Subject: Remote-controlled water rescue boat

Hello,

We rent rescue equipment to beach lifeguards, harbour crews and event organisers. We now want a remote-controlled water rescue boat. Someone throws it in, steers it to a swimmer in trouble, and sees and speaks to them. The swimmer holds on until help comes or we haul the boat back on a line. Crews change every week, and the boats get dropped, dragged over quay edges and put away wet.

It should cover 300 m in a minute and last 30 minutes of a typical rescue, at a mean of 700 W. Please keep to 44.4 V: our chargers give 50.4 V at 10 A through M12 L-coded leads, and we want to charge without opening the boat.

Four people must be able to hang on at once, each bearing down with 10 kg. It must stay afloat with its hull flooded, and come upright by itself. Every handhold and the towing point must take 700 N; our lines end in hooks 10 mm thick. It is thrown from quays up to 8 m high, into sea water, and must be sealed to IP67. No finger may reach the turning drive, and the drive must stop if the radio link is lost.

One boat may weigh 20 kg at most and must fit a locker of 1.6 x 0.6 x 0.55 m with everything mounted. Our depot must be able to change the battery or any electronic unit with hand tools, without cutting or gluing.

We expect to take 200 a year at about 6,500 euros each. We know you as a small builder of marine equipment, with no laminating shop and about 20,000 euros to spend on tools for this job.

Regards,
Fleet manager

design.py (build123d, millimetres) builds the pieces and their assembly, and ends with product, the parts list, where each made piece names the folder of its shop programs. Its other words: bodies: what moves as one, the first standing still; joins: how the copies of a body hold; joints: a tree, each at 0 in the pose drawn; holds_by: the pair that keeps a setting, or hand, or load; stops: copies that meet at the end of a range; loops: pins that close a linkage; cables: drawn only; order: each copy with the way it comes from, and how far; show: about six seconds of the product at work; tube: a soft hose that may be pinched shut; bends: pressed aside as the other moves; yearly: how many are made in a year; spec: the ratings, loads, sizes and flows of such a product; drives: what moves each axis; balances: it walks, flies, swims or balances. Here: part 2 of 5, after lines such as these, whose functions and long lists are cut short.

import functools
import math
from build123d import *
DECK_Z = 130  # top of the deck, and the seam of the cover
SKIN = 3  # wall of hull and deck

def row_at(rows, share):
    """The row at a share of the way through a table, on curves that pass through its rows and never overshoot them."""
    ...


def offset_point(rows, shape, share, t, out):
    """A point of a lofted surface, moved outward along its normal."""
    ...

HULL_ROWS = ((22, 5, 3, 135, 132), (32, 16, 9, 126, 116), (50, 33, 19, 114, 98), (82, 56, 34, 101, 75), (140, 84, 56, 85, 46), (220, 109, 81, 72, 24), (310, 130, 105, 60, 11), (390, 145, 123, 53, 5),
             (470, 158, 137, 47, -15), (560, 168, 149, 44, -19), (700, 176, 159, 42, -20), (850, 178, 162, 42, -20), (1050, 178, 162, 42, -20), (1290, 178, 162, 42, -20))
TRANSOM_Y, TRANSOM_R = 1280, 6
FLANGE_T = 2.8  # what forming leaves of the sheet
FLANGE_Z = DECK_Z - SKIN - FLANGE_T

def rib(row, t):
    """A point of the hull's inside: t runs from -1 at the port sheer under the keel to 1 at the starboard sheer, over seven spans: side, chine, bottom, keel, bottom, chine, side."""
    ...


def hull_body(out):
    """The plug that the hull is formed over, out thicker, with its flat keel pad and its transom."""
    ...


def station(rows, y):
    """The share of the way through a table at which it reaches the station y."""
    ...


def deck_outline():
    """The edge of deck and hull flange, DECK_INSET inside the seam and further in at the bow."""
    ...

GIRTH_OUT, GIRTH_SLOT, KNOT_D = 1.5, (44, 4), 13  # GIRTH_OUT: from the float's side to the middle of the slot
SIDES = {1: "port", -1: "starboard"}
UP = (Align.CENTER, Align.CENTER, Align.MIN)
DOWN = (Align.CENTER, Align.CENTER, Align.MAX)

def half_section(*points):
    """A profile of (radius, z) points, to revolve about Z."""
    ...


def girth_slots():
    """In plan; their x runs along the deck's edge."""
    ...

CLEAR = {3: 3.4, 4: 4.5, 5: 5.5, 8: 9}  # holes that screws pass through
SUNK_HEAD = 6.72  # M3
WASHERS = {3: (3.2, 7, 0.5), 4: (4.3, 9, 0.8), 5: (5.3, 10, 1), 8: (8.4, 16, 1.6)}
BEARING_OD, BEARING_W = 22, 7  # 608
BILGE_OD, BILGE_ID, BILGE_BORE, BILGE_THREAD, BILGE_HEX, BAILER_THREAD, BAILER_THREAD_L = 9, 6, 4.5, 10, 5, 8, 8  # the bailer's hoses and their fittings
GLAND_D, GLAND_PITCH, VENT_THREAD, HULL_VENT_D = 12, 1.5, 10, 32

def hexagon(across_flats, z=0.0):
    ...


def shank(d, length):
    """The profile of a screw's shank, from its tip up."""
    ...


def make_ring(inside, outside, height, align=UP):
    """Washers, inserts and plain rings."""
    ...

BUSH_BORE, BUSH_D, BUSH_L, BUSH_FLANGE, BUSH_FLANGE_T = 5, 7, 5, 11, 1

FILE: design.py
M12_PANEL, M12_MATE, M12_TAIL, M12_FACE, M12_DEEP, M12_REACH, M12_PLUG_L = 16, 12, 12, 4, 9, 8.5, 55  # circular connector M12 A, IEC 61076-2-101
TNC_PANEL, TNC_MATE, TNC_PITCH, TNC_TAIL, TNC_SEAT, TNC_REACH, TNC_PLUG_L = 12.7, 11.1, 0.907, 22, 4, 8, 30  # coaxial connector TNC, IEC 60169-17
M12_REAR, TNC_REAR = 6, 5  # from the flange of a rear-mounted socket or jack, which seats inside its panel, to its origin
M8_PANEL, M8_MATE, M8_TAIL, M8_FACE, M8_DEEP, M8_REACH, M8_PLUG_L = 10, 8, 12, 3, 7, 6.5, 43  # circular connector M8 A, IEC 61076-2-104
SMA_MATE, SMA_PITCH, SMA_L, SMA_REACH, SMA_PLUG_L = 6.35, 0.706, 8, 5, 20  # coaxial connector SMA, IEC 60169-15


def make_m12_socket():
    with BuildPart() as socket:
        revolve(half_section((0, -M12_TAIL), (M12_PANEL / 2, -M12_TAIL), (M12_PANEL / 2, 0), (10, 0), (10, M12_FACE), (M12_MATE / 2, M12_FACE), (M12_MATE / 2, M12_FACE - M12_DEEP), (4.2, M12_FACE - M12_DEEP),
                             (4.2, M12_FACE - 0.5), (0, M12_FACE - 0.5)), Axis.Z)
        with Locations((0, 0, -M12_TAIL)), PolarLocations(2.75, 4, 45):
            Cylinder(0.7, 4, align=DOWN)
    return socket.part


def make_rear_socket():  # it goes in from inside with its lead potted on
    with BuildPart() as socket:
        revolve(half_section((0, -M12_TAIL - 4), (6, -M12_TAIL - 4), (6, -M12_REAR - 4), (10, -M12_REAR - 4), (10, -M12_REAR), (M12_PANEL / 2, -M12_REAR), (M12_PANEL / 2, M12_FACE), (M12_MATE / 2, M12_FACE),
                             (M12_MATE / 2, M12_FACE - M12_DEEP), (4.2, M12_FACE - M12_DEEP), (4.2, M12_FACE - 0.5), (0, M12_FACE - 0.5)), Axis.Z)
    return socket.part


def make_m8_socket():
    with BuildPart() as socket:
        revolve(half_section((0, -M8_TAIL), (M8_PANEL / 2, -M8_TAIL), (M8_PANEL / 2, 0), (6.5, 0), (6.5, M8_FACE), (M8_MATE / 2, M8_FACE), (M8_MATE / 2, M8_FACE - M8_DEEP), (0, M8_FACE - M8_DEEP)), Axis.Z)
        with Locations((0, 0, -M8_TAIL)), PolarLocations(1.8, 4, 45):
            Cylinder(0.5, 3, align=DOWN)
    return socket.part


def make_m8_plug():  # the contacts are not drawn
    with BuildPart() as plug:
        revolve(half_section((0, 0), (M8_MATE / 2, 0), (M8_MATE / 2, M8_REACH), (6.25, M8_REACH), (6.25, 14), (5.75, 14), (5.75, M8_PLUG_L), (0, M8_PLUG_L)), Axis.Z)
    return plug.part


def make_sma_plug():
    with BuildPart() as plug:
        extrude(hexagon(8), 8)
        Cylinder(2.5, SMA_PLUG_L, align=UP)
        Cylinder(SMA_MATE / 2, SMA_REACH, align=UP, mode=Mode.SUBTRACT)
    return plug.part


def make_m12_plug():
    with BuildPart() as plug:
        revolve(half_section((0, M12_DEEP), (4.35, M12_DEEP), (4.35, 0), (M12_MATE / 2, 0), (M12_MATE / 2, M12_REACH), (10, M12_REACH), (10, 14), (9.5, 14), (9.5, M12_PLUG_L - 10), (8.7, M12_PLUG_L - 10),
                             (8.7, M12_PLUG_L), (0, M12_PLUG_L)), Axis.Z)
    return plug.part


def make_m12_cap():
    with BuildPart() as cap:
        revolve(half_section((0, M12_DEEP), (4.35, M12_DEEP), (4.35, 0), (M12_MATE / 2, 0), (M12_MATE / 2, M12_REACH), (10, M12_REACH), (10, 19), (9, 20), (0, 20)), Axis.Z)
    return cap.part


def make_antenna_jack():
    with BuildPart() as jack:
        revolve(half_section((0, -TNC_TAIL), (3, -TNC_TAIL), (3, -10), (TNC_PANEL / 2, -10), (TNC_PANEL / 2, 0), (8.75, 0), (8.75, 2.5), (TNC_MATE / 2, 2.5), (TNC_MATE / 2, TNC_SEAT + TNC_REACH), (0, TNC_SEAT + TNC_REACH)), Axis.Z)
    return jack.part


def make_hatch_jack():  # it goes in from inside with its lead crimped on
    with BuildPart() as jack:
        revolve(half_section((0, -TNC_TAIL), (3, -TNC_TAIL), (3, -TNC_REAR - 2.5), (8.75, -TNC_REAR - 2.5), (8.75, -TNC_REAR), (TNC_PANEL / 2, -TNC_REAR), (TNC_PANEL / 2, 2.5), (TNC_MATE / 2, 2.5),
                             (TNC_MATE / 2, TNC_SEAT + TNC_REACH), (0, TNC_SEAT + TNC_REACH)), Axis.Z)
    return jack.part


def make_antenna_plug():
    with BuildPart() as plug:
        revolve(half_section((0, TNC_REACH), (TNC_MATE / 2, TNC_REACH), (TNC_MATE / 2, 0), (7.25, 0), (7.25, 16), (3.25, 17), (3.25, TNC_PLUG_L), (0, TNC_PLUG_L)), Axis.Z)
    return plug.part


def make_screw_plug(thread):  # M12 x 1.5: the drain plug, and the control case's membrane vent
    with BuildPart() as plug:
        revolve(half_section(*shank(GLAND_D, thread), (6, 0), (9, 0), (9, 2), (0, 2)), Axis.Z)
        extrude(hexagon(14, 2), 5)
    return plug.part


def make_hull_vent():  # M32 x 1.5; the air reaches its membrane under the rim of the cap
    r = HULL_VENT_D / 2
    with BuildPart() as vent:
        revolve(half_section(*shank(HULL_VENT_D, VENT_THREAD), (r, 9), (20, 9), (20, 14), (18, 16), (0, 16)), Axis.Z)
        extrude(hexagon(36), 6)
        Cylinder(r - 3, 2 * VENT_THREAD, mode=Mode.SUBTRACT)
    return vent.part


def make_eye_bolt():  # DIN 580 M8
    with BuildPart() as bolt:
        revolve(half_section(*shank(8, 13), (4, 0), (10, 0), (10, 2.7), (2.2, 6), (0, 6)), Axis.Z)
        with Locations(Pos(0, 0, 18.2) * Rot(90, 0, 0)):  # the eye lies level, clear of deck and pump
            Torus(14, 4)
    return bolt.part


BUTTON_D, BUTTON_DEPTH = 19, 37


def make_power_button():  # its face lies sunk in a guard collar
    with BuildPart() as button:
        revolve(half_section((0, -30), (8.5, -30), (8.5, -16), (BUTTON_D / 2, -16), (BUTTON_D / 2, 0), (13, 0), (13, 7.5), (12.5, 8), (11, 8), (10.2, 2), (7.35, 2), (7.35, 1), (7.25, 1), (7.25, 2.3), (0, 2.3)), Axis.Z)
        with Locations((0, 0, -BUTTON_DEPTH)), GridLocations(4.75, 0, 3, 1):
            Box(0.5, 2.8, 7, align=UP)
    return button.part


BALL_D, BALL_W, ROD_END_L, ROD_END_THREAD = 7.94, 6, 21, 10


def make_rod_end():  # its bore runs along y, its shank down
    with BuildPart() as end:
        with Locations(Rot(90, 0, 0)):
            Cylinder(6, 4.5)
        with Locations((0, 0, -ROD_END_L)):
            Cylinder(3.25, ROD_END_L - 6.5, align=UP)
            Cylinder(2.2, ROD_END_L - 5, align=UP)
        extrude(hexagon(7, -ROD_END_L), 3)
        with Locations((0, 0, -ROD_END_L)):
            Cylinder(1.5, ROD_END_THREAD, align=UP, mode=Mode.SUBTRACT)
        Sphere(BALL_D / 2 + 0.03, mode=Mode.SUBTRACT)
    return end.part


def make_rod_end_ball():
    with BuildPart() as ball:
        Sphere(BALL_D / 2)
        Box(BALL_D, BALL_D, BALL_W, mode=Mode.INTERSECT)
        Hole(1.5)
    return ball.part


# ---- Hull, deck and frame; all under water or under the cover
SHAFT_Z = 45
PLATE, FRAME = 5, 4  # shelves; stringers, keelson, bulkheads and stops
GLUE = 0.1
HATCH_Y, HATCH_W, HATCH_L, HATCH_R, HATCH_T = 855, 210, 700, 30, 3
COAMING_B, COAMING_H, COAMING_WAIST, LUG_BLEND = 22, 6, 13, 5
COAMING_W, COAMING_L, COAMING_R = HATCH_W + 2 * COAMING_B, HATCH_L + 2 * COAMING_B, HATCH_R + COAMING_B
GASKET_OUT, GASKET_W, GASKET_T, GROOVE_W, GROOVE_DEPTH = 6.5, 6, 5, 7, 3.4  # GASKET_OUT: from the opening to the gasket's middle
HATCH_SCREW_OUT, HATCH_PITCH, HATCH_END_PITCH = 16, 88, 100
HATCH_SCREWS = [*((hand * (HATCH_W / 2 + HATCH_SCREW_OUT), HATCH_PITCH * (k - 3.5)) for hand in SIDES for k in range(8)),
                *((hand * HATCH_END_PITCH / 2, end * (HATCH_L / 2 + HATCH_SCREW_OUT)) for hand in SIDES for end in SIDES)]
SOCKET_X, HULL_VENT = -72, (14, 670)
STACK_D, STACK_H, STACK_HOLE, STACK_FOOT, STACK_HEAD, STACK_LEAD = 38, 68, 34.5, 3, 15, 0.5
STACK_WAIST, STACK_BORE, STACK_THREAD = STACK_HOLE - 2 * GLUE, HULL_VENT_D - GLAND_PITCH, VENT_THREAD + 2 * GLAND_PITCH
CAMERA_SOCKET, ANTENNA_JACKS = (SOCKET_X, 598), [(SOCKET_X, 626 + 25 * k) for k in range(3)]  # in the hatch, and wired with it on the bench; the jacks serve remote control, video and satellite
# places on the transom: x, z
TOW_EYE, POWER_BUTTON, CHARGE_SOCKET, WATER_IN, WATER_OUT, BILGE_OUT, DRAIN = (0, 106), (72, 106), (-50, 106), (72, 45), (104, 74), (-66, 72), (-60, 18)
CLEAT_X, CLEAT_Z, CLEAT_PITCH = 125, 105, 16
ROD_X, ROD_Z, ROD_HOLE = 42, 96, 20
PUMP_PCD, PUMP_SPIGOT = 75, 58
PUMP_SCREWS = [(PUMP_PCD / 2 * math.cos(a), PUMP_PCD / 2 * math.sin(a)) for a in (math.radians(45 + 90 * k) for k in range(4))]
CLEAT_SCREWS = [(hand * CLEAT_X + way * CLEAT_PITCH / 2, CLEAT_Z) for hand in SIDES for way in SIDES]
TRANSOM_HOLES = [(0, SHAFT_Z, PUMP_SPIGOT + 0.5), *((x, SHAFT_Z + z, CLEAR[5]) for x, z in PUMP_SCREWS), *((*spot, CLEAR[4]) for spot in CLEAT_SCREWS), (*TOW_EYE, CLEAR[8]), (*POWER_BUTTON, BUTTON_D + 0.5),
                 (*CHARGE_SOCKET, M12_PANEL + 0.2), (*WATER_IN, 8.5), (*WATER_OUT, 8.5), (*BILGE_OUT, BILGE_THREAD + 0.5), (*DRAIN, GLAND_D + 0.5), (ROD_X, ROD_Z, ROD_HOLE)]
TRANSOM = 2 * SKIN  # with its doubler
GRATE_Y, GRATE_W, GRATE_L, GRATE_R = -126, 60, 186, 8  # from the transom
INTAKE_SCREWS = [(hand * 37.5, GRATE_Y + 56 * (k - 1.5)) for hand in SIDES for k in range(4)]
STRINGER_X, SHELF_Z, TRAY_Z = 45, 60, 14
FORE_BULKHEAD_Y, AFT_BULKHEAD_Y = 475, 760
BATTERY_Y, BATTERY_L, BATTERY_W, BATTERY_H, STRAP_YS, STRAP_W = 695, 360, 80, 76, (600, 820), 25
STOP_YS = [BATTERY_Y - BATTERY_L / 2 - 0.5 - FRAME, BATTERY_Y + BATTERY_L / 2 + 0.5]
EAR_Z, LIMBER_YS = 45, (695, 1030, 1244)
BILGE_X, BILGE_FROM, BILGE_TOP, BILGE_LAP_Z, BOW_FROM, KEEL_LAP_Z, DOUBLER_YS = 90, 300, 74, 48, 215, 8, (884, 1010)
TAB_L, TRAY_TABS = 30, (545, 660, 730, 856)
LIGHTENING_YS = (565, 695, 820, 1010, 1110, 1210)  # the stringers stay whole under the motor's bridge
CABLE_SLOT = (88, 84, 64, 24)  # x, z, length, width
SHELF_ENDS, SHELF_REACH = {1: 1215, -1: 1175}, 116


def aft(y, x=0.0, z=SHAFT_Z):
    """A place y behind the transom, whose z points aft and whose y points up."""
    return Plane((x, TRANSOM_Y + y, z), (-1, 0, 0), (0, 1, 0)).location


def fore(y, x=0.0, z=SHAFT_Z):
    return Plane((x, TRANSOM_Y + y, z), (1, 0, 0), (0, -1, 0)).location


def across(y):
    """The place of a plate that stands across the hull with its fore face at the station y."""
    return Plane((0, y, 0), (-1, 0, 0), (0, 1, 0)).location


def hull_section(y, inset, top):
    line = [offset_point(HULL_ROWS, rib, station(HULL_ROWS, y), i / 7 - 1, -inset) for i in range(15)]
    line = [Vector(p.X, p.Z) for p in line]
    with BuildSketch() as section:
        with BuildLine():
            for k, (a, m, b) in enumerate(zip(line[::2], line[1::2], line[2::2])):
                Bezier(a, m * 2 - (a + b) / 2, b) if k % 2 else Line(a, b)
            Line(line[-1], line[0])
        make_face()
        with Locations((0, SKIN + inset * (inset > 1))):
            Rectangle(500, top - SKIN - inset * (inset > 1), align=(Align.CENTER, Align.MIN), mode=Mode.INTERSECT)
    return section.sketch


def hull_floor(x, y):
    """The height of the hull's bottom inside, x from the keel and beside its flat pad, with room for glue."""
    _, _, chine, chine_z, keel_z = row_at(HULL_ROWS, station(HULL_ROWS, y))
    return keel_z + (chine_z - keel_z) * x / chine + GLUE


def on_floor(x, start, end, *corners):
    """The side of a plate whose lower edge follows the bottom from start to end, and goes on round the corners; its x is the station."""
    spans = math.ceil((end - start) / 20)
    with BuildSketch() as side:
        with BuildLine():
            foot = Spline(*((y, hull_floor(x, y)) for y in (start + (end - start) * k / spans for k in range(spans + 1))))
            Polyline(foot @ 1, *corners, foot @ 0)
        make_face()
    return side.sketch


def make_hull_shell():
    """The hull as formed and trimmed, before its holes."""
    outline = deck_outline()
    with BuildPart() as shell:
        add(hull_body(SKIN))
        extrude(Pos(0, 0, FLANGE_Z) * outline, FLANGE_T, dir=(0, 0, 1))
        add(hull_body(0), mode=Mode.SUBTRACT)
    return shell.part


def make_hull():
    with BuildPart() as hull:
        add(make_hull_shell())
        with BuildSketch(Plane.XY), Locations((0, TRANSOM_Y + GRATE_Y)):
            RectangleRounded(GRATE_W, GRATE_L, GRATE_R)
        extrude(amount=SKIN + 0.5, mode=Mode.SUBTRACT)
        with Locations(*(Pos(x, TRANSOM_Y + y) * Rot(180, 0, 0) for x, y in INTAKE_SCREWS)):
            CounterSinkHole(CLEAR[3] / 2, SUNK_HEAD / 2, SKIN + 0.5, 90)
        with BuildSketch(Plane.XY.offset(FLANGE_Z)), Locations(*girth_slots()):
            SlotOverall(*GIRTH_SLOT)
        extrude(amount=SKIN, mode=Mode.SUBTRACT)
        for x, z, d in TRANSOM_HOLES:
            with Locations(aft(0, x, z)):
                Hole(d / 2, SKIN + 0.5)
    return hull.part


def make_transom_doubler():
    with BuildPart() as doubler:
        with BuildSketch():
            add(hull_section(TRANSOM_Y - TRANSOM, TRANSOM_R - SKIN + 0.5, FLANGE_Z))
            for x, z, d in TRANSOM_HOLES:
                with Locations((-x, z)):
                    Circle(d / 2, mode=Mode.SUBTRACT)
        extrude(amount=SKIN)
    return doubler.part


def make_deck():
    with BuildPart() as deck:
        with BuildSketch():
            add(deck_outline())
            with Locations((0, HATCH_Y)):
                RectangleRounded(HATCH_W, HATCH_L, HATCH_R, mode=Mode.SUBTRACT)
            with Locations(*girth_slots()):
                SlotOverall(*GIRTH_SLOT, mode=Mode.SUBTRACT)
        extrude(amount=SKIN)
    return deck.part


def hatch_band(inner, outer):
    """A band round the hatch opening, between two distances from it."""
    with BuildSketch() as band:
        RectangleRounded(HATCH_W + 2 * outer, HATCH_L + 2 * outer, HATCH_R + outer)
        RectangleRounded(HATCH_W + 2 * inner, HATCH_L + 2 * inner, HATCH_R + inner, mode=Mode.SUBTRACT)
    return band.sketch


def coaming_plan():
    """A narrow band, with a lug round each insert."""
    with BuildSketch() as plan:
        RectangleRounded(HATCH_W + 2 * COAMING_WAIST, HATCH_L + 2 * COAMING_WAIST, HATCH_R + COAMING_WAIST)
        with Locations(*HATCH_SCREWS):
            Circle(COAMING_B - HATCH_SCREW_OUT)
        offset(amount=LUG_BLEND)
        offset(amount=-LUG_BLEND)
        RectangleRounded(HATCH_W, HATCH_L, HATCH_R, mode=Mode.SUBTRACT)
    return plan.sketch


def make_coaming():
    with BuildPart() as coaming:
        extrude(coaming_plan(), COAMING_H)
        extrude(Pos(0, 0, COAMING_H) * hatch_band(GASKET_OUT - GROOVE_W / 2, GASKET_OUT + GROOVE_W / 2), -GROOVE_DEPTH, mode=Mode.SUBTRACT)
        with Locations(*HATCH_SCREWS):
            Hole(2.5)
    return coaming.part


def make_hatch_gasket():
    with BuildPart() as gasket:
        extrude(hatch_band(GASKET_OUT - GASKET_W / 2, GASKET_OUT + GASKET_W / 2), GASKET_T)
    return gasket.part


def make_hatch():
    with BuildPart() as hatch:
        with BuildSketch():
            RectangleRounded(COAMING_W, COAMING_L, COAMING_R)
            with Locations(*HATCH_SCREWS):
                Circle(CLEAR[4] / 2 + 0.25, mode=Mode.SUBTRACT)
            for (x, y), d in ((HULL_VENT, STACK_HOLE), (CAMERA_SOCKET, M12_PANEL + 0.2), *((jack, TNC_PANEL + 0.3) for jack in ANTENNA_JACKS)):
                with Locations((x, y - HATCH_Y)):
                    Circle(d / 2, mode=Mode.SUBTRACT)
        extrude(amount=HATCH_T)
    return hatch.part


def make_vent_stack():  # glued into the hatch, whose top is z = 0; it keeps the vent, which makes up the air that the bailer draws, above water when swimmers hang on
    bore, waist, outer, major, head = STACK_BORE / 2, STACK_WAIST / 2, STACK_D / 2, HULL_VENT_D / 2, STACK_H - STACK_HEAD
    with BuildPart() as stack:
        revolve(half_section((bore, -HATCH_T), (waist - STACK_LEAD, -HATCH_T), (waist, STACK_LEAD - HATCH_T), (waist, 0), (outer, 0), (outer, STACK_FOOT), (waist, STACK_FOOT), (waist, head),
                             (outer, head), (outer, STACK_H), (major + STACK_LEAD, STACK_H), (major, STACK_H - STACK_LEAD), (major, STACK_H - STACK_THREAD), (bore, STACK_H - STACK_THREAD)), Axis.Z)
    return stack.part


def bilge_laps():
    """The slots by which a bulkhead is halved over the bilge stringers."""
    with BuildSketch() as laps:
        with Locations((0, BILGE_LAP_Z)), GridLocations(2 * BILGE_X + SKIN, 0, 2, 1):
            Rectangle(SKIN + 4 * GLUE, BILGE_LAP_Z, align=(Align.CENTER, Align.MAX))
    return laps.sketch


def make_fore_bulkhead():  # shuts off the bow as a buoyancy room
    with BuildPart() as bulkhead:
        with BuildSketch():
            add(hull_section(FORE_BULKHEAD_Y, GLUE, DECK_Z - SKIN))
            add(bilge_laps(), mode=Mode.SUBTRACT)
            with Locations((0, DECK_Z - 12)):
                Circle(2, mode=Mode.SUBTRACT)  # lets the room breathe as the sun warms it
        extrude(amount=FRAME, dir=(0, 0, 1))
    return bulkhead.part


def make_aft_bulkhead():
    x, z, length, width = CABLE_SLOT
    with BuildPart() as bulkhead:
        with BuildSketch():
            add(hull_section(AFT_BULKHEAD_Y, GLUE, DECK_Z - SKIN))
            add(bilge_laps(), mode=Mode.SUBTRACT)
            with Locations((0, TRAY_Z)):
                Rectangle(2 * (STRINGER_X + FRAME + GLUE), DECK_Z, align=(Align.CENTER, Align.MIN), mode=Mode.SUBTRACT)
            with Locations((x, z), (-x, z)):
                SlotOverall(length, width, mode=Mode.SUBTRACT)
            with Locations((0, z)), GridLocations(290, 0, 2, 1):
                Circle(16, mode=Mode.SUBTRACT)
            with Locations((0, SKIN)):
                SlotOverall(30, 2 * (KEEL_LAP_Z - SKIN), mode=Mode.SUBTRACT)  # bridges the keelson, with a limber hole on each side of it
        extrude(amount=FRAME)
    return bulkhead.part


def make_stringer():  # x is the station
    start, end = FORE_BULKHEAD_Y + FRAME, TRANSOM_Y - TRANSOM
    with BuildPart() as stringer:
        with BuildSketch():
            Polygon((start, hull_floor(STRINGER_X + FRAME, start)), (start + 55, SKIN), (end, SKIN), (end, SHELF_Z), (start, SHELF_Z), align=None)
            with Locations((AFT_BULKHEAD_Y + FRAME / 2, TRAY_Z)):
                Rectangle(FRAME + 4 * GLUE, TRAY_Z, align=(Align.CENTER, Align.MAX), mode=Mode.SUBTRACT)
            with Locations(*((y + FRAME / 2, EAR_Z) for y in STOP_YS)):
                Rectangle(FRAME + 2 * GLUE, SHELF_Z, align=(Align.CENTER, Align.MIN), mode=Mode.SUBTRACT)
            with Locations(*((y, TRAY_Z) for y in TRAY_TABS)):
                Rectangle(TAB_L + 4 * GLUE, SKIN + 0.6, align=(Align.CENTER, Align.MIN), mode=Mode.SUBTRACT)
            with Locations(*((y, SKIN) for y in LIMBER_YS)):
                Circle(6, mode=Mode.SUBTRACT)  # limber holes
            with Locations((PROBE_SCREW_AT.position.Y, PROBE_SCREW_AT.position.Z)):
                Circle(2, mode=Mode.SUBTRACT)  # for the leak probe's insert to starboard; both stringers are cut alike
            with Locations(*((y, 37) for y in LIGHTENING_YS)):
                SlotOverall(70, 22, mode=Mode.SUBTRACT)
        extrude(amount=FRAME)
    return stringer.part


def make_bilge_stringer():  # x is the station; it stands taller ahead of the aft bulkhead, where no shelf stiffens it
    x, end, level = BILGE_X + SKIN, TRANSOM_Y - TRANSOM, HULL_ROWS[-3][0]
    with BuildPart() as stringer:
        with BuildSketch():
            add(on_floor(x, BILGE_FROM, level, (end, hull_floor(x, level)), (end, SHELF_Z), (AFT_BULKHEAD_Y, SHELF_Z), (AFT_BULKHEAD_Y, BILGE_TOP), (FORE_BULKHEAD_Y, BILGE_TOP), (BILGE_FROM, SHELF_Z + 2)))
            with Locations(*((y + FRAME / 2, BILGE_LAP_Z) for y in (FORE_BULKHEAD_Y, AFT_BULKHEAD_Y))):
                Rectangle(FRAME + 4 * GLUE, BILGE_TOP, align=(Align.CENTER, Align.MIN), mode=Mode.SUBTRACT)
            with Locations(*((y, hull_floor(x, y)) for y in LIMBER_YS)):
                Circle(5, mode=Mode.SUBTRACT)  # limber holes
            for y, z, count in ((620, 48, 5), (1010, 40, 10)):
                with Locations((y, z)), GridLocations(45, 0, count, 1):
                    Circle(11, mode=Mode.SUBTRACT)
        extrude(amount=SKIN, dir=(0, 0, 1))
    return stringer.part


def make_bow_stringer():  # x is the station; it carries the stringer's line on ahead of the fore bulkhead
    with BuildPart() as stringer:
        extrude(on_floor(STRINGER_X + SKIN, BOW_FROM, FORE_BULKHEAD_Y, (FORE_BULKHEAD_Y, SHELF_Z), (BOW_FROM, SHELF_Z)), SKIN, dir=(0, 0, 1))
    return stringer.part


def make_keelson():  # x is the station; it props the keel pad against the battery's tray
    with BuildPart() as keelson:
        with BuildSketch():
            with Locations((BATTERY_Y, SKIN)):
                Rectangle(BATTERY_L, TRAY_Z - SKIN, align=(Align.CENTER, Align.MIN))
            with Locations((AFT_BULKHEAD_Y + FRAME / 2, KEEL_LAP_Z)):
                Rectangle(FRAME + 4 * GLUE, TRAY_Z, align=(Align.CENTER, Align.MIN), mode=Mode.SUBTRACT)
            with Locations(*((y, TRAY_Z) for y in STRAP_YS)):
                Rectangle(STRAP_W + 2, 5, mode=Mode.SUBTRACT)
        extrude(amount=FRAME)
    return keelson.part


def make_keel_doubler():  # under the motor, where there is no room for a keelson
    with BuildPart() as doubler:
        with BuildSketch():
            RectangleRounded(2 * (STRINGER_X - 1), DOUBLER_YS[1] - DOUBLER_YS[0], 3)
        extrude(amount=SKIN)
    return doubler.part


def make_battery_tray():
    with BuildPart() as tray:
        with BuildSketch():
            Rectangle(2 * (STRINGER_X - GLUE), BATTERY_L)
            with Locations(*((0, y - BATTERY_Y) for y in TRAY_TABS)):
                Rectangle(2 * (STRINGER_X + FRAME), TAB_L)
            with Locations(*((hand * (BATTERY_W / 2 + 5), y - BATTERY_Y) for hand in SIDES for y in STRAP_YS)):
                Rectangle(10, STRAP_W + 2, mode=Mode.SUBTRACT)
            with GridLocations(40, 85, 2, 4):
                SlotOverall(65, 20, rotation=90, mode=Mode.SUBTRACT)  # drain and lighten it
        extrude(amount=SKIN)
    return tray.part


def make_battery_stop():  # hangs between the stringers by two ears
    with BuildPart() as stop:
        with BuildSketch():
            with Locations((0, SHELF_Z)):
                Rectangle(2 * (STRINGER_X - GLUE), SHELF_Z - 10, align=(Align.CENTER, Align.MAX))
                Rectangle(2 * (STRINGER_X + FRAME), SHELF_Z - EAR_Z, align=(Align.CENTER, Align.MAX))
                SlotCenterToCenter(30, 26, rotation=90, mode=Mode.SUBTRACT)  # a finger's way to the battery
        extrude(amount=FRAME)
    return stop.part


def tab_screws(name):
    x, y, _, length, _ = UNITS[name]
    return [(x, y + end * (length + UNIT_TAB) / 2) for end in SIDES]


def shelf_screws(hand):
    """The M4 inserts of a shelf; all lie under the hatch."""
    if hand < 0:
        return [(-BRIDGE_X, BRIDGE_Y), *tab_screws("Video transmitter"), *CASE_SCREWS]
    return [(BRIDGE_X, BRIDGE_Y), *(spot for name in POWER_UNITS for spot in tab_screws(name)), *((SERVO_X, SERVO_Y + SERVO_MID + end * BRACKET_PITCH / 2) for end in SIDES)]


def make_shelf(hand):  # lies on stringer and bilge stringer, and ties them together
    start, end = AFT_BULKHEAD_Y + FRAME, SHELF_ENDS[hand]
    with BuildPart() as shelf:
        with BuildSketch():
            with Locations((hand * (STRINGER_X + SHELF_REACH) / 2, start)):
                Rectangle(SHELF_REACH - STRINGER_X, end - start, align=(Align.CENTER, Align.MIN))
            if hand > 0:
                with Locations((SERVO_X, SERVO_Y + SERVO_MID - 4)):
                    RectangleRounded(SERVO_W + 2, SERVO_L + 14, 2, mode=Mode.SUBTRACT)
                # The servo's lead comes up through a window that opens into the cut-out, so the servo lifts out with its plug on
                with Locations((LEAD_WAY_X, SERVO_Y - 67)):
                    RectangleRounded(21, 24, 3, align=(Align.MIN, Align.MIN), mode=Mode.SUBTRACT)
                    RectangleRounded(7, 58, 3, align=(Align.MIN, Align.MIN), mode=Mode.SUBTRACT)
                with Locations(*((68, y) for _, y, *_ in POWER_UNITS.values())):
                    SlotOverall(70, 20, rotation=90, mode=Mode.SUBTRACT)  # drain and lighten the shelf
            else:
                with Locations(*((CASE_X - CASE_W / 2, CASE_Y + way * (end - CASE_Y - 20)) for way in SIDES)):
                    RectangleRounded(CASE_W / 2, 40, 6, align=(Align.MIN, Align.CENTER))  # a tongue for each of the case's pins
                for y, length in ((CASE_Y, CASE_L - 16), (932, 64), (792, 36)):
                    with Locations((-(STRINGER_X + FRAME + BILGE_X) / 2 - 3, y)):
                        SlotOverall(length, 24, rotation=90, mode=Mode.SUBTRACT)
                with Locations(*CASE_PINS):
                    Circle(CASE_PIN_D / 2 + GLUE, mode=Mode.SUBTRACT)
            with Locations(*shelf_screws(hand)):
                Circle(2.5, mode=Mode.SUBTRACT)
        extrude(amount=PLATE, dir=(0, 0, 1))
    return shelf.part


def make_cleat():
    with BuildPart() as cleat:
        with BuildSketch():
            SlotOverall(30, 10)
        extrude(amount=18)
        with BuildSketch(Plane.XY.offset(18)):
            SlotOverall(70, 14)
        extrude(amount=7)
        fillet(cleat.edges().group_by(Axis.Z)[-1], 3)
        with GridLocations(CLEAT_PITCH, 0, 2, 1):
            Hole(2.5, 9)
    return cleat.part


# ---- Waterjet and steering; lengths along the shaft count from the transom
PUMP_BORE, PUMP_OD, IMPELLER_D, HUB_D, OUTLET_D, DUCT_WALL = 50.6, 86, 50, 20, 32, 2.5
SHAFT_D, SHAFT_START, PIN_Y, PIN_D, SHOULDER_Y, THREAD_D, THREAD_TO, SHAFT_END, TAIL_D, SHAFT_FLAT = 8, -196, 4, 3, 20, 8, 39, 50, 6, 0.5
# The shaft steps up through the seals to a thick span, which puts its first whirling speed over 19,500 rpm; the controller is set to hold it under 15,000
SEAL_D, SPAN_D, SPAN_FROM, SPAN_TO, SEAT_D, PIN_L, PIN_END_PLAY = 10, 12, -138, 0, 10, 14, 0.5
# the intake passage: station, half-width, floor, roof, fullness
DUCT_ROWS = ((-207, 27.5, -24, 2, 500), (-180, 27.5, -24, 9.5, 460), (-160, 27.5, -23, 17, 420), (-130, 27.5, -21, 32, 370), (-100, 27.5, -15, 47.5, 320), (-80, 27.2, -6, 56.5, 280), (-62, 26.8, 4, 63, 250),
             (-42, 26, 13.5, 68, 220), (-24, 25.4, 19, 70, 203), (-13, 25.3, 19.7, 70.3, 200))
SOLE_W, SOLE_FROM, SOLE_T, DUCT_FLANGE_T, DUCT_LAND, SPIGOT_L = 85, -224, 3, 14, 4, 14
GRATE_SCREWS = [(hand * 20, GRATE_Y + y) for hand in SIDES for y in (-87, 80)]
GRATE_SLOTS, GRATE_GAP, GRATE_PITCH, GRATE_SLOT_L, GRATE_ROWS, GRATE_TIE, GRATE_SLOT_Y = 6, 6, 9, 30, 4, 5, -8
NOSE_Y, CARRIER_D, CARRIER_PCD, CARRIER_T, BARREL_D, BARREL_L, CARRIER_SPIGOT, CARRIER_REACH = -160, 44, 35, 14, 28, 21, 22, 19
BEARING_Y, SEAL_OD, SEAL_W, SEAL_SEAT, GREASE_ROOM, WEEP_Z, WEEP_D = -177, 18, 6, 1, 4, -1.5, 2
CARRIER_SCREWS = [(x * CARRIER_PCD / PUMP_PCD, z * CARRIER_PCD / PUMP_PCD) for x, z in PUMP_SCREWS]
HOUSING_L, WEAR_RING_D, WEAR_RING_L, STATOR_FLANGE_T = 36, 54, 28, 8
REGISTER_D, REGISTER_PLAY, STATOR_SPIGOT, COLLAR_L = 62, 0.05, 55, 7.5
O_GROOVE_D, O_GROOVE_W, O_GROOVE_Z = 58.8, 2.7, 2.5  # for the O-ring 58 x 2
HUB_FROM, HUB_TO, BLADES, BLADE_PITCH, BLADE_WRAP, BLADE_FROM = 2, 26, 3, 40, 114, 10

# The back of each blade is bevelled at the pitch of the inflow, down to a fine leading edge, so that cavitation doesn't choke the pump
CAST_EDGE_T, LEADING_T, BEVEL_PITCH, BEVEL_WRAP, BEVEL_LEAD, BEVEL_ROOT, BEVEL_FILLET = 1.5, 0.4, 30, 64, 4, 12.5, 2
BEVEL_FROM = BLADE_FROM + CAST_EDGE_T / 2 - LEADING_T
VANES, JOURNAL_Y, JOURNAL_D, JOURNAL_L = 5, 41, 10, 8
# No sintered face locates or seals anything. Carrier and pump housing are chocked in the duct with epoxy on one mandrel, and collar and journal on the stator in one jig.
CHOCK = 0.6  # the room for that epoxy, on the diameter
PIVOT_Y, PIVOT_R, EAR_GAP, EAR_T, EAR_W = 100, 25.5, 1.3, 4.6, 14
STATOR_REACH = 9  # the outlet runs so far past the pivot that no finger reaches the blades between it and the nozzle at full helm
PIVOT_BOSS, PIVOT_RIB_W, PIVOT_RIB_L = 10, 20, 48  # a rib leads the pushrod's force from each pivot's boss into the stator's cone
SLEEVE_D, SLEEVE_BORE, SLEEVE_L = BUSH_BORE - 0.15, 3.1, 6.5  # each bush turns on a sleeve that its screw clamps on the insert
TAP_Y, TAP_R, STRAINER_D, STRAINER_PCD, STRAINER_R = 56, 36, 2.2, 3.7, 27  # where the cooling water is tapped
# The bailer: a tube that opens downstream in the stator's throat, where the jet draws about 2 litres a minute from the bilge. Its lengths count from its mouth
EJECTOR_R, EJECTOR_Y, EJECTOR_RAKE, EJECTOR_D, EJECTOR_BOSS, EJECTOR_BOSS_FROM, EJECTOR_L = 14, 94, 45, 7.5, 15, 12, 23
EJECTOR_AT = Rot(0, 0, math.degrees(math.atan2(BILGE_OUT[1] - SHAFT_Z, -BILGE_OUT[0]))) * Pos(EJECTOR_R, 0, EJECTOR_Y) * Rot(0, 180 - EJECTOR_RAKE, 0)
MOTOR_Y, MOTOR_D, MOTOR_L, MOTOR_PCD, MOTOR_PILOT, MOTOR_SHAFT_L = 1045, 56, 100, 30, 18, 27
MOTOR_SCREWS = [(x * MOTOR_PCD / PUMP_PCD, z * MOTOR_PCD / PUMP_PCD) for x, z in PUMP_SCREWS]
MOUNT_D, MOUNT_BORE, MOUNT_T, MOUNT_LAP, MOUNT_SCREW_Z, MOUNT_SCREW_ANGLE, KEYHOLE_D = 49, 41, 6, 11, -8.5, 22, 5  # MOUNT_SCREW_Z: on the carrier
MOUNT_L = TRANSOM_Y + NOSE_Y - CARRIER_T + MOUNT_LAP - MOTOR_Y
MOUNT_WAIST_D, MOUNT_WAIST_L = 45, 46  # lightens the bell between its two seats
# The mandrel on which the carrier is chocked runs on into the motor's bridge, so the two are in line
BRIDGE_X, BRIDGE_Y, BRIDGE_W, BRIDGE_H, BRIDGE_T, BRIDGE_FOOT, BRIDGE_LEAN, BRIDGE_FILLET = 53, 952, 18, 18, 7.5, 11, 12, 3
CUSHION_T, CUSHION_W, CUSHION_PRESS = 2, 12, 0.15
BRIDGE_BORE = MOTOR_D + 2 * (CUSHION_T - 2 * CUSHION_PRESS)
JACKET_Y, JACKET_D, JACKET_L, JACKET_BORE, JACKET_ROOM, JACKET_LAND, JACKET_FLAT = 970, 70, 66, 56.2, 59.6, 13, 34.4
# The water comes in low and aft and leaves on top at the fore end: it sweeps the whole motor, and runs back out when the boat is lifted
JACKET_OUT, JACKET_IN, JACKET_IN_ANGLE, JACKET_WAIST_D, JACKET_WAIST = 16, 50, 145, 64, (23, 43)
JACKET_GROOVE_D, JACKET_GROOVES, JACKET_SCREW = 59.2, (8.5, 57.5), 3.5
COUPLING_D, COUPLING_L, COUPLING_HUB = 25, 34, 11
COUPLING_Y = SHAFT_START + COUPLING_HUB - COUPLING_L
SET_SCREW_YS = [TRANSOM_Y + COUPLING_Y + y for y in (COUPLING_HUB / 2, COUPLING_L - COUPLING_HUB / 2)]
SERVO_X, SERVO_Y, SERVO_Z, SERVO_L, SERVO_W, SERVO_MID, SERVO_HOLES, HORN_TOP, SERVO_SWING = 66, 1150, 77, 40.4, 20, 10.1, (10, 49.5), 16, 61
BRACKET_T, BRACKET_R, BRACKET_W, BRACKET_TOP, BRACKET_L, BRACKET_PITCH = 1.5, 1.5, 30, 66, 98, 85
LEAD_WAY_X = 51
ROD_D, ROD_THREAD, ROD_THREAD_L, ROD_ENGAGED = 4, 3, 14, 8
# The bellows' folds are 52 long as drawn and 95 pulled flat; full helm asks 73. Its foot is tied on a beaded sleeve, and its cuff in a groove of the rod
BELLOWS_L, BELLOWS_FOLDS, BELLOWS_ROOT, BELLOWS_CREST, BELLOWS_WALL, CUFF_L, CUFF_D = 71, 8, 16, 26, 1, 7, 3.2
ROD_SLEEVE_BORE, ROD_FLANGE_D, ROD_FLANGE_T, ROD_SPIGOT_D, ROD_SPIGOT_L, ROD_BEAD, ROD_BEAD_L = 16, 26, 2, 19, 10, 0.5, 3
ROD_L = TRANSOM_Y + PIVOT_Y - SERVO_Y - 2 * (ROD_END_L - ROD_ENGAGED)
CUFF_TO = TRANSOM_Y + BELLOWS_L - SERVO_Y - ROD_END_L + ROD_ENGAGED  # along the rod


def axial(y):
    """In the duct: a place on the shaft's axis, y behind the transom."""
    return Pos(0, -TRANSOM_Y, 0) * aft(y)


def passage(out):
    wires, points = [], 20
    for k in range(19):
        y, half, floor, roof, full = row_at(DUCT_ROWS, k / 18)
        ring = []
        for i in range(points):
            side, up = math.sin(2 * math.pi * i / points), -math.cos(2 * math.pi * i / points)
            swell = (abs(side) ** (full / 100) + abs(up) ** (full / 100)) ** (-100 / full)
            ring.append(Vector(side * swell * (half + out), y, (roof + floor) / 2 + up * swell * ((roof - floor) / 2 + 1.1 * out)))
        wires.append(Wire([Edge.make_spline(ring, periodic=True, parameters=list(range(points + 1)))]))
    return Solid.make_loft(wires)


def lobed(ring, lobe, spots):
    """A flange: a ring with a lobe round each screw."""
    with BuildSketch() as flange:
        Circle(ring / 2)
        for x, y in spots[:2]:
            SlotCenterPoint((0, 0), (x, y), lobe)
    return flange.sketch


def make_intake_duct():  # its origin lies on the keel at the transom; sintered, since no core draws out of the curved passage
    with BuildPart() as duct:
        add(passage(DUCT_WALL))
        with Locations((0, SOLE_FROM, SKIN)):
            Box(SOLE_W, -SOLE_FROM - TRANSOM, SOLE_T, align=(Align.CENTER, Align.MIN, Align.MIN))
        with Locations(*((x, y, SKIN) for x, y in INTAKE_SCREWS + GRATE_SCREWS)):
            Cylinder(4.5, 9, align=UP)
        with Locations(axial(-TRANSOM)):
            Cylinder(PUMP_SPIGOT / 2 + DUCT_LAND, 3, align=DOWN)
        extrude(axial(-TRANSOM) * lobed(PUMP_SPIGOT + 2 * DUCT_WALL, 11, PUMP_SCREWS), -DUCT_FLANGE_T)
        extrude(axial(NOSE_Y) * lobed(CARRIER_SPIGOT + 8, 8.5, CARRIER_SCREWS), 9.5)
        with Locations(axial(NOSE_Y)):
            Cone(CARRIER_SPIGOT / 2 + 4, CARRIER_SPIGOT / 2 + DUCT_WALL, CARRIER_REACH + 4, align=UP)
            Cylinder(SPAN_D / 2 + 1 + DUCT_WALL, 80, align=UP)  # the shaft tunnel
        with BuildSketch(Plane.YZ):
            Polygon((NOSE_Y, 15), (NOSE_Y + 60, SHAFT_Z), (NOSE_Y, SHAFT_Z), align=None)
        extrude(amount=3, both=True)
        with BuildSketch(Plane.XZ.offset(-NOSE_Y)):
            foot, head = DUCT_ROWS[0][1] + DUCT_WALL + 1, CARRIER_SPIGOT / 2 + 3
            Polygon((-foot, SKIN), (foot, SKIN), (foot, 15), (head, SHAFT_Z), (-head, SHAFT_Z), (-foot, 15), align=None)  # the web that carries nose and motor
        extrude(amount=-5)
        with Locations((0, 0, SKIN)):
            Box(200, 600, 60, align=DOWN, mode=Mode.SUBTRACT)
        add(passage(0), mode=Mode.SUBTRACT)
        with Locations(axial(-TRANSOM)):
            Cylinder(PUMP_SPIGOT / 2, SPIGOT_L - TRANSOM + GLUE, align=DOWN, mode=Mode.SUBTRACT)
            Cone(PUMP_SPIGOT / 2, PUMP_SPIGOT / 2 + 0.6, 1.2, align=DOWN, mode=Mode.SUBTRACT)
            with Locations(*PUMP_SCREWS):
                Hole(3, DUCT_FLANGE_T - 2)
        with Locations(axial(NOSE_Y)):
            Cylinder(CARRIER_SPIGOT / 2, CARRIER_REACH + 1, align=UP, mode=Mode.SUBTRACT)
            Cone(CARRIER_SPIGOT / 2 + 0.6, CARRIER_SPIGOT / 2, 1.2, align=UP, mode=Mode.SUBTRACT)
            Cylinder(SPAN_D / 2 + 1, 90, align=UP, mode=Mode.SUBTRACT)
            with Locations(*CARRIER_SCREWS):
                Hole(2, 7.5)
        with Locations(*((x, y, SKIN) for x, y in INTAKE_SCREWS + GRATE_SCREWS)):
            Cylinder(2, 7, align=UP, mode=Mode.SUBTRACT)
    return duct.part


def make_grate():
    with BuildPart() as grate:
        with BuildSketch():
            RectangleRounded(GRATE_W - 0.8, GRATE_L - 0.8, GRATE_R)
            with Locations((0, GRATE_SLOT_Y)), GridLocations(GRATE_PITCH, GRATE_SLOT_L + GRATE_TIE, GRATE_SLOTS, GRATE_ROWS):
                SlotOverall(GRATE_SLOT_L, GRATE_GAP, rotation=90, mode=Mode.SUBTRACT)
        extrude(amount=SKIN)
        with Locations(*(Pos(x, y - GRATE_Y) * Rot(180, 0, 0) for x, y in GRATE_SCREWS)):
            CounterSinkHole(CLEAR[3] / 2, SUNK_HEAD / 2, SKIN, 90)
    return grate.part


CLIP_GROOVE = (23, 1.1)  # DIN 472
SEAL_STOP, SEAL_LIP_D, RELIEF_D, MOUNT_PLAY = SEAL_SEAT + 2 * SEAL_W + GREASE_ROOM, 12, 19, 0.03
BEARING_SEAT = BEARING_Y - NOSE_Y + 2 * BEARING_W


def radial(r, z, angle=0):
    """A place at the radius r that looks outward, at an angle from +y, which is up."""
    return Rot(0, 0, angle) * Pos(0, r, z) * Rot(-90, 0, 0)


def make_bearing_carrier():  # its flange seats at z = 0; seals and bearings go in and come out from the dry side
    spigot, flange, barrel, bore, clip = (CARRIER_SPIGOT - CHOCK) / 2, (CARRIER_D - MOUNT_PLAY) / 2, BARREL_D / 2, BEARING_OD / 2, BEARING_Y - NOSE_Y
    with BuildPart() as carrier:
        revolve(half_section((barrel - 0.5, -BARREL_L), (barrel, 0.5 - BARREL_L), (barrel, -CARRIER_T), (flange - 0.3, -CARRIER_T), (flange, 0.3 - CARRIER_T), (flange, 0), (spigot, 0), (spigot, CARRIER_REACH - 0.5),
                             (spigot - 0.5, CARRIER_REACH), (SEAL_LIP_D / 2, CARRIER_REACH), (SEAL_LIP_D / 2, SEAL_STOP), (SEAL_OD / 2, SEAL_STOP), (SEAL_OD / 2, SEAL_SEAT + 0.5), (RELIEF_D / 2, SEAL_SEAT),
                             (RELIEF_D / 2, BEARING_SEAT), (bore, BEARING_SEAT), (bore, clip), (CLIP_GROOVE[0] / 2, clip), (CLIP_GROOVE[0] / 2, clip - CLIP_GROOVE[1]), (bore, clip - CLIP_GROOVE[1]),
                             (bore, 0.5 - BARREL_L), (bore + 0.5, -BARREL_L)), Axis.Z)
        with Locations(*CARRIER_SCREWS):
            Hole(CLEAR[3] / 2)
        with Locations(*(radial(flange, MOUNT_SCREW_Z, hand * MOUNT_SCREW_ANGLE) for hand in SIDES)):
            Hole(1.5, 6.5)
            Hole(1.25, 8.5)
        with Locations(radial(flange, WEEP_Z, 180)):
            Hole(WEEP_D / 2, 15)  # what passes the seals drips out here, ahead of the bearings
    return carrier.part


SHAFT_GROOVE = (7.6, 0.9)  # DIN 471
SHAFT_GROOVE_Y, BEARING_SHOULDER = BEARING_Y - SHAFT_GROOVE[1], BEARING_Y + 2 * BEARING_W


def make_pump_shaft():  # hard chromed and ground, for the seals' lips and the journal; it goes in from astern, balanced with its impeller on
    r, (groove, width), seal, span, seat, tail = SHAFT_D / 2, SHAFT_GROOVE, SEAL_D / 2, SPAN_D / 2, SEAT_D / 2, TAIL_D / 2
    with BuildPart() as shaft:
        revolve(half_section((0, SHAFT_START), (r - 0.5, SHAFT_START), (r, SHAFT_START + 0.5), (r, SHAFT_GROOVE_Y), (groove / 2, SHAFT_GROOVE_Y), (groove / 2, SHAFT_GROOVE_Y + width), (r, SHAFT_GROOVE_Y + width),
                             (r, BEARING_SHOULDER), (seal - 0.2, BEARING_SHOULDER), (seal, BEARING_SHOULDER + 0.6), (seal, SPAN_FROM), (span, SPAN_FROM + 1), (span, SPAN_TO - 1), (seat, SPAN_TO),
                             (seat, SHOULDER_Y), (THREAD_D / 2, SHOULDER_Y), (THREAD_D / 2, THREAD_TO - 1), (tail, THREAD_TO), (tail, SHAFT_END - 0.5), (tail - 0.5, SHAFT_END), (0, SHAFT_END)), Axis.Z)
        with Locations((0, r - SHAFT_FLAT, SHAFT_START)):
            Box(SHAFT_D, 2, COUPLING_HUB + 1, align=(Align.CENTER, Align.MIN, Align.MIN), mode=Mode.SUBTRACT)
        with Locations(Pos(0, 0, PIN_Y) * Rot(90, 0, 0)):
            Hole(PIN_D / 2)
    return shaft.part


def make_pump_housing():
    spigot, register, outer = (PUMP_SPIGOT - CHOCK) / 2, REGISTER_D / 2, PUMP_OD / 2
    with BuildPart() as housing:
        revolve(half_section((PUMP_BORE / 2, -SPIGOT_L), (spigot - 0.5, -SPIGOT_L), (spigot, 0.5 - SPIGOT_L), (spigot, 0), (outer, 0), (outer, HOUSING_L - 1), (outer - 1, HOUSING_L),
                             (register + 0.7, HOUSING_L), (register, HOUSING_L - 0.7), (register, WEAR_RING_L), (WEAR_RING_D / 2, WEAR_RING_L), (WEAR_RING_D / 2, 0), (PUMP_BORE / 2, 0)), Axis.Z)
        with Locations(*PUMP_SCREWS):
            Hole(CLEAR[5] / 2)
    return housing.part


def make_stator_collar():  # centres the stator, and so the journal, in the pump housing
    outer, bore, groove = (REGISTER_D - REGISTER_PLAY) / 2, (STATOR_SPIGOT + CHOCK) / 2, O_GROOVE_D / 2
    with BuildPart() as collar:
        revolve(half_section((bore, 0), (outer - 0.5, 0), (outer, 0.5), (outer, O_GROOVE_Z), (groove, O_GROOVE_Z), (groove, O_GROOVE_Z + O_GROOVE_W), (outer, O_GROOVE_Z + O_GROOVE_W), (outer, COLLAR_L), (bore, COLLAR_L)), Axis.Z)
    return collar.part


WEAR_RING_PRESS, RING_KEY_W, RING_KEY_DEPTH, RING_KEY_ANGLE = 0.08, 8, 2.5, 16


def make_wear_ring():
    with BuildPart() as ring:
        Cylinder((WEAR_RING_D + WEAR_RING_PRESS) / 2, WEAR_RING_L, align=UP)
        chamfer(ring.edges().filter_by(GeomType.CIRCLE), 0.5)
        Hole(PUMP_BORE / 2)
        with Locations((0, PUMP_BORE / 2, WEAR_RING_L)):
            Box(RING_KEY_W, 8, RING_KEY_DEPTH, align=DOWN, mode=Mode.SUBTRACT)  # the stator's key keeps it from turning when the housing has eased
    return ring.part


def blade_section(share, tip):
    """A radial section of a blade at a share of its helix: thickest in the middle, and flared into the hub."""
    turn, half, root = BLADE_WRAP * share, CAST_EDGE_T / 2 + 0.55 * math.sin(math.pi * share), HUB_D / 2
    side = [(root - 0.6, half + 1.9), (root + 0.5, half + 0.45), (root + 1.8, half), (tip, half)]
    return Wire.make_polygon([Vector(r, 0, BLADE_FROM + BLADE_PITCH * turn / 360 + up).rotate(Axis.Z, turn) for r, up in [(r, -up) for r, up in side] + side[::-1]])


def blade(tip):
    return Solid.make_loft([blade_section(k / 12, tip) for k in range(13)])


def make_impeller_casting(tip, facets=0):
    with BuildPart() as casting:
        with BuildSketch(Plane.XY.offset(HUB_FROM)):
            RegularPolygon(HUB_D / 2, facets, rotation=1) if facets else Circle(HUB_D / 2)
        extrude(amount=HUB_TO - HUB_FROM)
        revolve(half_section((HUB_D / 2 - 2, HUB_FROM - 0.5), (HUB_D, HUB_FROM - 0.5), (HUB_D, HUB_FROM + 2), (HUB_D / 2 + 0.5, HUB_FROM + 2)), Axis.Z, mode=Mode.SUBTRACT)
        with PolarLocations(0, BLADES):
            add(blade(tip))
        with BuildSketch(Plane.XZ), Locations((0, PIN_Y + PIN_D / 2 + 1)):
            RectangleRounded(PIN_D + 0.3, 2 * PIN_D, 0.6, align=(Align.CENTER, Align.MAX))  # the drive pin bears on this pocket's sides, and its ends shut the pin in
        extrude(amount=PIN_L / 2 + PIN_END_PLAY, both=True, mode=Mode.SUBTRACT)
    return casting.part


HUB_BORE, HUB_NECK, HUB_LEAD = SEAT_D + 0.03, THREAD_D + 0.2, 0.5


def make_impeller():  # the nut, tightened to 5 N m, clamps the step in its bore on the shaft's shoulder
    start = BEVEL_FROM - BEVEL_PITCH * BEVEL_LEAD / 360
    with BuildPart() as bevel:
        with BuildLine() as path:
            Helix(BEVEL_PITCH, BEVEL_PITCH * (BEVEL_LEAD + BEVEL_WRAP) / 360, BEVEL_ROOT, (0, 0, start))
        with BuildSketch(Plane.XZ), Locations((BEVEL_ROOT - BEVEL_FILLET, start)):
            RectangleRounded(IMPELLER_D / 2, 3 * BEVEL_FILLET, BEVEL_FILLET, align=(Align.MIN, Align.MAX))
        sweep(path=path.wire(), is_frenet=True)
    with BuildPart() as impeller:
        add(make_impeller_casting(IMPELLER_D / 2))
        with PolarLocations(0, BLADES, -BEVEL_LEAD):
            add(bevel, mode=Mode.SUBTRACT)
        Hole(HUB_NECK / 2)
        Cylinder(HUB_BORE / 2, SHOULDER_Y, align=UP, mode=Mode.SUBTRACT)
        with Locations((0, 0, HUB_FROM)):
            Cone(HUB_BORE / 2 + HUB_LEAD, HUB_BORE / 2, HUB_LEAD, align=UP, mode=Mode.SUBTRACT)
    return impeller.part


def make_stator():
    bore, spigot, flange, outlet = PUMP_BORE / 2, STATOR_SPIGOT / 2, HOUSING_L + STATOR_FLANGE_T, OUTLET_D / 2
    with BuildPart() as vanes:
        with BuildSketch(Plane.YZ.offset(3)):
            with BuildLine():
                ThreePointArc((2.5, WEAR_RING_L + 3), (-0.6, 43), (-0.5, 62))
                Line((-0.5, 62), (0.5, 62))
                ThreePointArc((0.5, 62), (1.8, 44), (3.5, WEAR_RING_L + 3.5))
                Line((3.5, WEAR_RING_L + 3.5), (2.5, WEAR_RING_L + 3))
            make_face()
        extrude(amount=bore - 2.5)
    with BuildPart() as stator:
        revolve(half_section((0, WEAR_RING_L), (spigot - 0.5, WEAR_RING_L), (spigot, WEAR_RING_L + 0.5), (spigot, HOUSING_L), (spigot + 1.5, flange),
                             (bore + DUCT_WALL, 52), (outlet + DUCT_WALL, PIVOT_Y - 8), (outlet + DUCT_WALL, PIVOT_Y + STATOR_REACH), (0, PIVOT_Y + STATOR_REACH)), Axis.Z)
        extrude(Pos(0, 0, HOUSING_L) * lobed(REGISTER_D + 4, 13, PUMP_SCREWS), STATOR_FLANGE_T)
        with BuildSketch(Plane.XZ), Locations((0, PIVOT_Y)):
            Circle(PIVOT_BOSS / 2)
            Polygon((PIVOT_BOSS / 2, 0), (-PIVOT_BOSS / 2, 0), (-PIVOT_RIB_W / 2, -PIVOT_RIB_L), (PIVOT_RIB_W / 2, -PIVOT_RIB_L), align=None)
        extrude(amount=PIVOT_R, both=True)
        with Locations((0, 0, WEAR_RING_L)):
            add(sectors(bore, WEAR_RING_D / 2 - 0.25, 90 - RING_KEY_ANGLE / 2, RING_KEY_ANGLE, 1, 0.3 - RING_KEY_DEPTH, RING_KEY_DEPTH))  # the wear ring's key
        with Locations(Pos(0, 0, TAP_Y) * Rot(0, -90, 0)):
            Cylinder(6, TAP_R, align=UP)
        with Locations(EJECTOR_AT * Pos(0, 0, EJECTOR_L)):
            Cylinder(EJECTOR_BOSS / 2, EJECTOR_L - EJECTOR_BOSS_FROM, align=DOWN)
        revolve(half_section((0, 0), (bore, 0), (bore, 52), (outlet, PIVOT_Y - 8), (outlet, PIVOT_Y + 10), (0, PIVOT_Y + 10)), Axis.Z, mode=Mode.SUBTRACT)
        with Locations(EJECTOR_AT):
            Cylinder(EJECTOR_D / 2, EJECTOR_BOSS_FROM + 1, align=UP)
        with Locations(EJECTOR_AT * Pos(0, 0, EJECTOR_L)):
            Hole((BAILER_THREAD + 1) / 2, BAILER_THREAD_L + 1)  # for the barb's insert
            Hole(BILGE_BORE / 2, EJECTOR_L + 3)
        with PolarLocations(0, VANES):
            add(vanes.part)
        revolve(half_section((0, WEAR_RING_L + 1), (HUB_D / 2, WEAR_RING_L + 1), (HUB_D / 2, 52), (7, 64), (1, 80), (0, 80)), Axis.Z)
        with Locations((0, 0, JOURNAL_Y - 1)):
            Cylinder(8.25, 20, align=DOWN, mode=Mode.SUBTRACT)  # room for the nut
            Cylinder(JOURNAL_D / 2 + 0.2, JOURNAL_L + 1, align=UP, mode=Mode.SUBTRACT)  # for the journal and its epoxy
            Cylinder(TAIL_D / 2 + 0.5, SHAFT_END - JOURNAL_Y + 3, align=UP, mode=Mode.SUBTRACT)
            Cylinder(2.5, 50, align=UP, mode=Mode.SUBTRACT)  # flushes the journal
        with Locations(*((x, y, flange) for x, y in PUMP_SCREWS)):
            Hole(CLEAR[5] / 2)
            Cylinder(WASHERS[5][1] / 2 + 0.4, PIVOT_Y, align=UP, mode=Mode.SUBTRACT)  # the way in for screws and washers
        with Locations(*(Pos(0, hand * PIVOT_R, PIVOT_Y) * Rot(-90 * hand, 0, 0) for hand in SIDES)):
            Hole(2, 7.8)
        with Locations(Pos(-TAP_R, 0, TAP_Y) * Rot(0, -90, 0)):
            Hole(3, TAP_R - STRAINER_R)
            with PolarLocations(STRAINER_PCD / 2, 3):
                Hole(STRAINER_D / 2, TAP_R - bore + 3)  # a strainer, finer than any bore behind it, which the jet sweeps clean
    return stator.part


NOZZLE_POST, HAUNCH_W, HAUNCH_L = ROD_Z - BALL_W / 2 - SHAFT_Z, 20, 6
NOZZLE_BAR_T, NOZZLE_BAR_L, NOZZLE_BAR_X, NOZZLE_BAR_Z = 2.4, 8, 6, 37  # two bars leave gaps under 10 in the outlet


def make_steering_nozzle():  # about its pivot, which is y; -x is port. The horn's dead centre ends its swing, so it has no stops that could nip a finger
    ear = PIVOT_R + EAR_GAP
    with BuildPart() as nozzle:
        revolve(half_section((0, 6), (24, 6), (24, 26), (19.5, 42), (0, 42)), Axis.Z)  # thick where the ears twist it
        for hand in SIDES:
            with BuildSketch(Plane.XZ.offset(-hand * (ear + EAR_T / 2))):
                with Locations((0, 7)):
                    SlotCenterToCenter(14, EAR_W, rotation=90)
                if hand > 0:
                    with Locations((-ROD_X / 2, 0)):
                        SlotCenterToCenter(ROD_X, EAR_W)
                    Polygon((-ROD_X, 0), (0, 0), (0, 20), (-ROD_X, 6), align=None)  # the arm's web
            extrude(amount=EAR_T / 2, both=True)
        with Locations((0, 0, 7)):
            Box(EAR_W + 2, 2 * ear + EAR_T, 12, align=UP)
            Box(HAUNCH_W, ear + EAR_T / 2, HAUNCH_L, align=(Align.MAX, Align.MIN, Align.MIN))  # the haunch under the arm
        with BuildSketch(Plane.XZ.offset(-ear - EAR_T)):
            SlotCenterPoint((-ROD_X / 2, 7), (0, 14), 10)  # the rib that takes the twist of the post
        extrude(amount=-7)
        with Locations(Pos(-ROD_X, ear + EAR_T, 0) * Rot(-90, 0, 0)):
            Cone(7, 4, NOZZLE_POST - ear - EAR_T, align=UP)
        revolve(half_section((0, 0), (21.5, 0), (21.5, 6), (17, 26), (17, 50), (0, 50)), Axis.Z, mode=Mode.SUBTRACT)
        with BuildSketch(Plane.XZ), Locations(*((hand * NOZZLE_BAR_X, NOZZLE_BAR_Z) for hand in SIDES)):
            SlotOverall(NOZZLE_BAR_L, NOZZLE_BAR_T, rotation=90)
        extrude(amount=17.5, both=True)  # the bars end inside the wall
        with Locations(Rot(90, 0, 0)):
            Hole(BUSH_D / 2)  # reamed in line
        with Locations(Pos(-ROD_X, NOZZLE_POST, 0) * Rot(-90, 0, 0)):
            Hole(2, 8)
    return nozzle.part


def make_pivot_sleeve():
    return make_ring(SLEEVE_BORE, SLEEVE_D, SLEEVE_L)


def make_motor_stator():  # its face is z = 0
    with BuildPart() as motor:
        Cylinder(MOTOR_D / 2, MOTOR_L, align=DOWN)
        chamfer(motor.edges().filter_by(GeomType.CIRCLE), 1)
        Cylinder(MOTOR_PILOT / 2 - 0.03, 2, align=UP)
        with Locations((0, 0, -MOTOR_L / 2)):
            Cylinder(14.5, 76, mode=Mode.SUBTRACT)
        with Locations((0, 0, 4 - MOTOR_L)):
            Cylinder(SHAFT_D / 2 + 0.02, MOTOR_L, align=UP, mode=Mode.SUBTRACT)
        with Locations(*MOTOR_SCREWS):
            Hole(2, 8)
    return motor.part


def make_motor_rotor():
    with BuildPart() as rotor:
        with Locations((0, 0, MOTOR_SHAFT_L)):
            Cylinder(SHAFT_D / 2, MOTOR_SHAFT_L + MOTOR_L - 5, align=DOWN)
        with Locations((0, 0, -MOTOR_L / 2)):
            Cylinder(14, 72)
            Cylinder(6, 75.9)
        with Locations((0, SHAFT_D / 2 - SHAFT_FLAT, MOTOR_SHAFT_L)):
            Box(SHAFT_D, 2, COUPLING_HUB + 3, align=(Align.CENTER, Align.MIN, Align.MAX), mode=Mode.SUBTRACT)
    return rotor.part


MOUNT_SCREWS = [radial(MOUNT_D / 2, TRANSOM_Y + NOSE_Y + MOUNT_SCREW_Z - MOTOR_Y, hand * MOUNT_SCREW_ANGLE) for hand in SIDES]
MOUNT_KEYHOLES = [*(radial(MOUNT_D / 2, y - MOTOR_Y) for y in SET_SCREW_YS), radial(MOUNT_D / 2, MOUNT_L - MOUNT_LAP - 5, 180)]  # for the set screws' key, and a drain


def make_motor_mount():  # a bell, piloted on motor and bearing carrier: it lines them up and shuts the coupling in; the motor's face is z = 0
    outer, bore, register, step = MOUNT_D / 2, MOUNT_BORE / 2, CARRIER_D / 2, MOUNT_L - MOUNT_LAP
    waist = make_ring(MOUNT_WAIST_D, MOUNT_D, MOUNT_WAIST_L)
    with BuildPart() as mount:
        revolve(half_section((MOTOR_PILOT / 2 + 0.5, 0), (outer - 0.5, 0), (outer, 0.5), (outer, MOUNT_L - 0.5), (outer - 0.5, MOUNT_L), (register + 0.5, MOUNT_L), (register, MOUNT_L - 0.5), (register, step), (bore, step),
                             (bore, MOUNT_T), (MOTOR_PILOT / 2, MOUNT_T), (MOTOR_PILOT / 2, 0.5)), Axis.Z)
        with Locations((0, 0, MOUNT_T)):
            add(waist, mode=Mode.SUBTRACT)
        with Locations(*MOTOR_SCREWS):
            Cylinder(CLEAR[4] / 2, MOUNT_T, align=UP, mode=Mode.SUBTRACT)
        with Locations(*MOUNT_SCREWS):
            CounterSinkHole(CLEAR[3] / 2, SUNK_HEAD / 2, 4, 90)
        with Locations(*MOUNT_KEYHOLES):
            Hole(KEYHOLE_D / 2, 6)
    return mount.part


def make_motor_bridge():  # slings the motor's tail between the stringers, so that a landing doesn't tilt the bearing carrier; its feet stand on z = 0
    axis_z, reach, rim, side = SHAFT_Z - SHELF_Z - PLATE, BRIDGE_X + 6, BRIDGE_BORE / 2 + BRIDGE_T, STRINGER_X - BRIDGE_FILLET
    flank = Vector(rim, 0).rotate(Axis.Z, -BRIDGE_LEAN)
    with BuildPart() as bridge:
        with BuildSketch(Plane.XZ) as web:
            half = [(flank.X, axis_z + flank.Y), (side, 0), (reach, 0), (reach, BRIDGE_FOOT), (BRIDGE_X - 5, BRIDGE_FOOT), (BRIDGE_X - 18, BRIDGE_H)]
            Polygon(*half, *((-x, z) for x, z in half[::-1]), align=None)
            fillet([corner for corner in web.vertices() if math.isclose(abs(corner.X), side)], BRIDGE_FILLET)
            with Locations((0, axis_z)):
                Circle(rim)
                Circle(BRIDGE_BORE / 2, mode=Mode.SUBTRACT)
        extrude(amount=BRIDGE_W / 2, both=True)
        with GridLocations(2 * BRIDGE_X, 0, 2, 1):
            Hole(CLEAR[4] / 2)
    return bridge.part


def make_motor_cushion():  # a strip of solid rubber, 70 Shore A, that lines the bridge; drawn as thick as it is cut
    return make_ring(MOTOR_D - 2 * CUSHION_PRESS, BRIDGE_BORE + 2 * CUSHION_PRESS, CUSHION_W)


JACKET_INLET = radial(JACKET_D / 2, JACKET_IN, JACKET_IN_ANGLE)
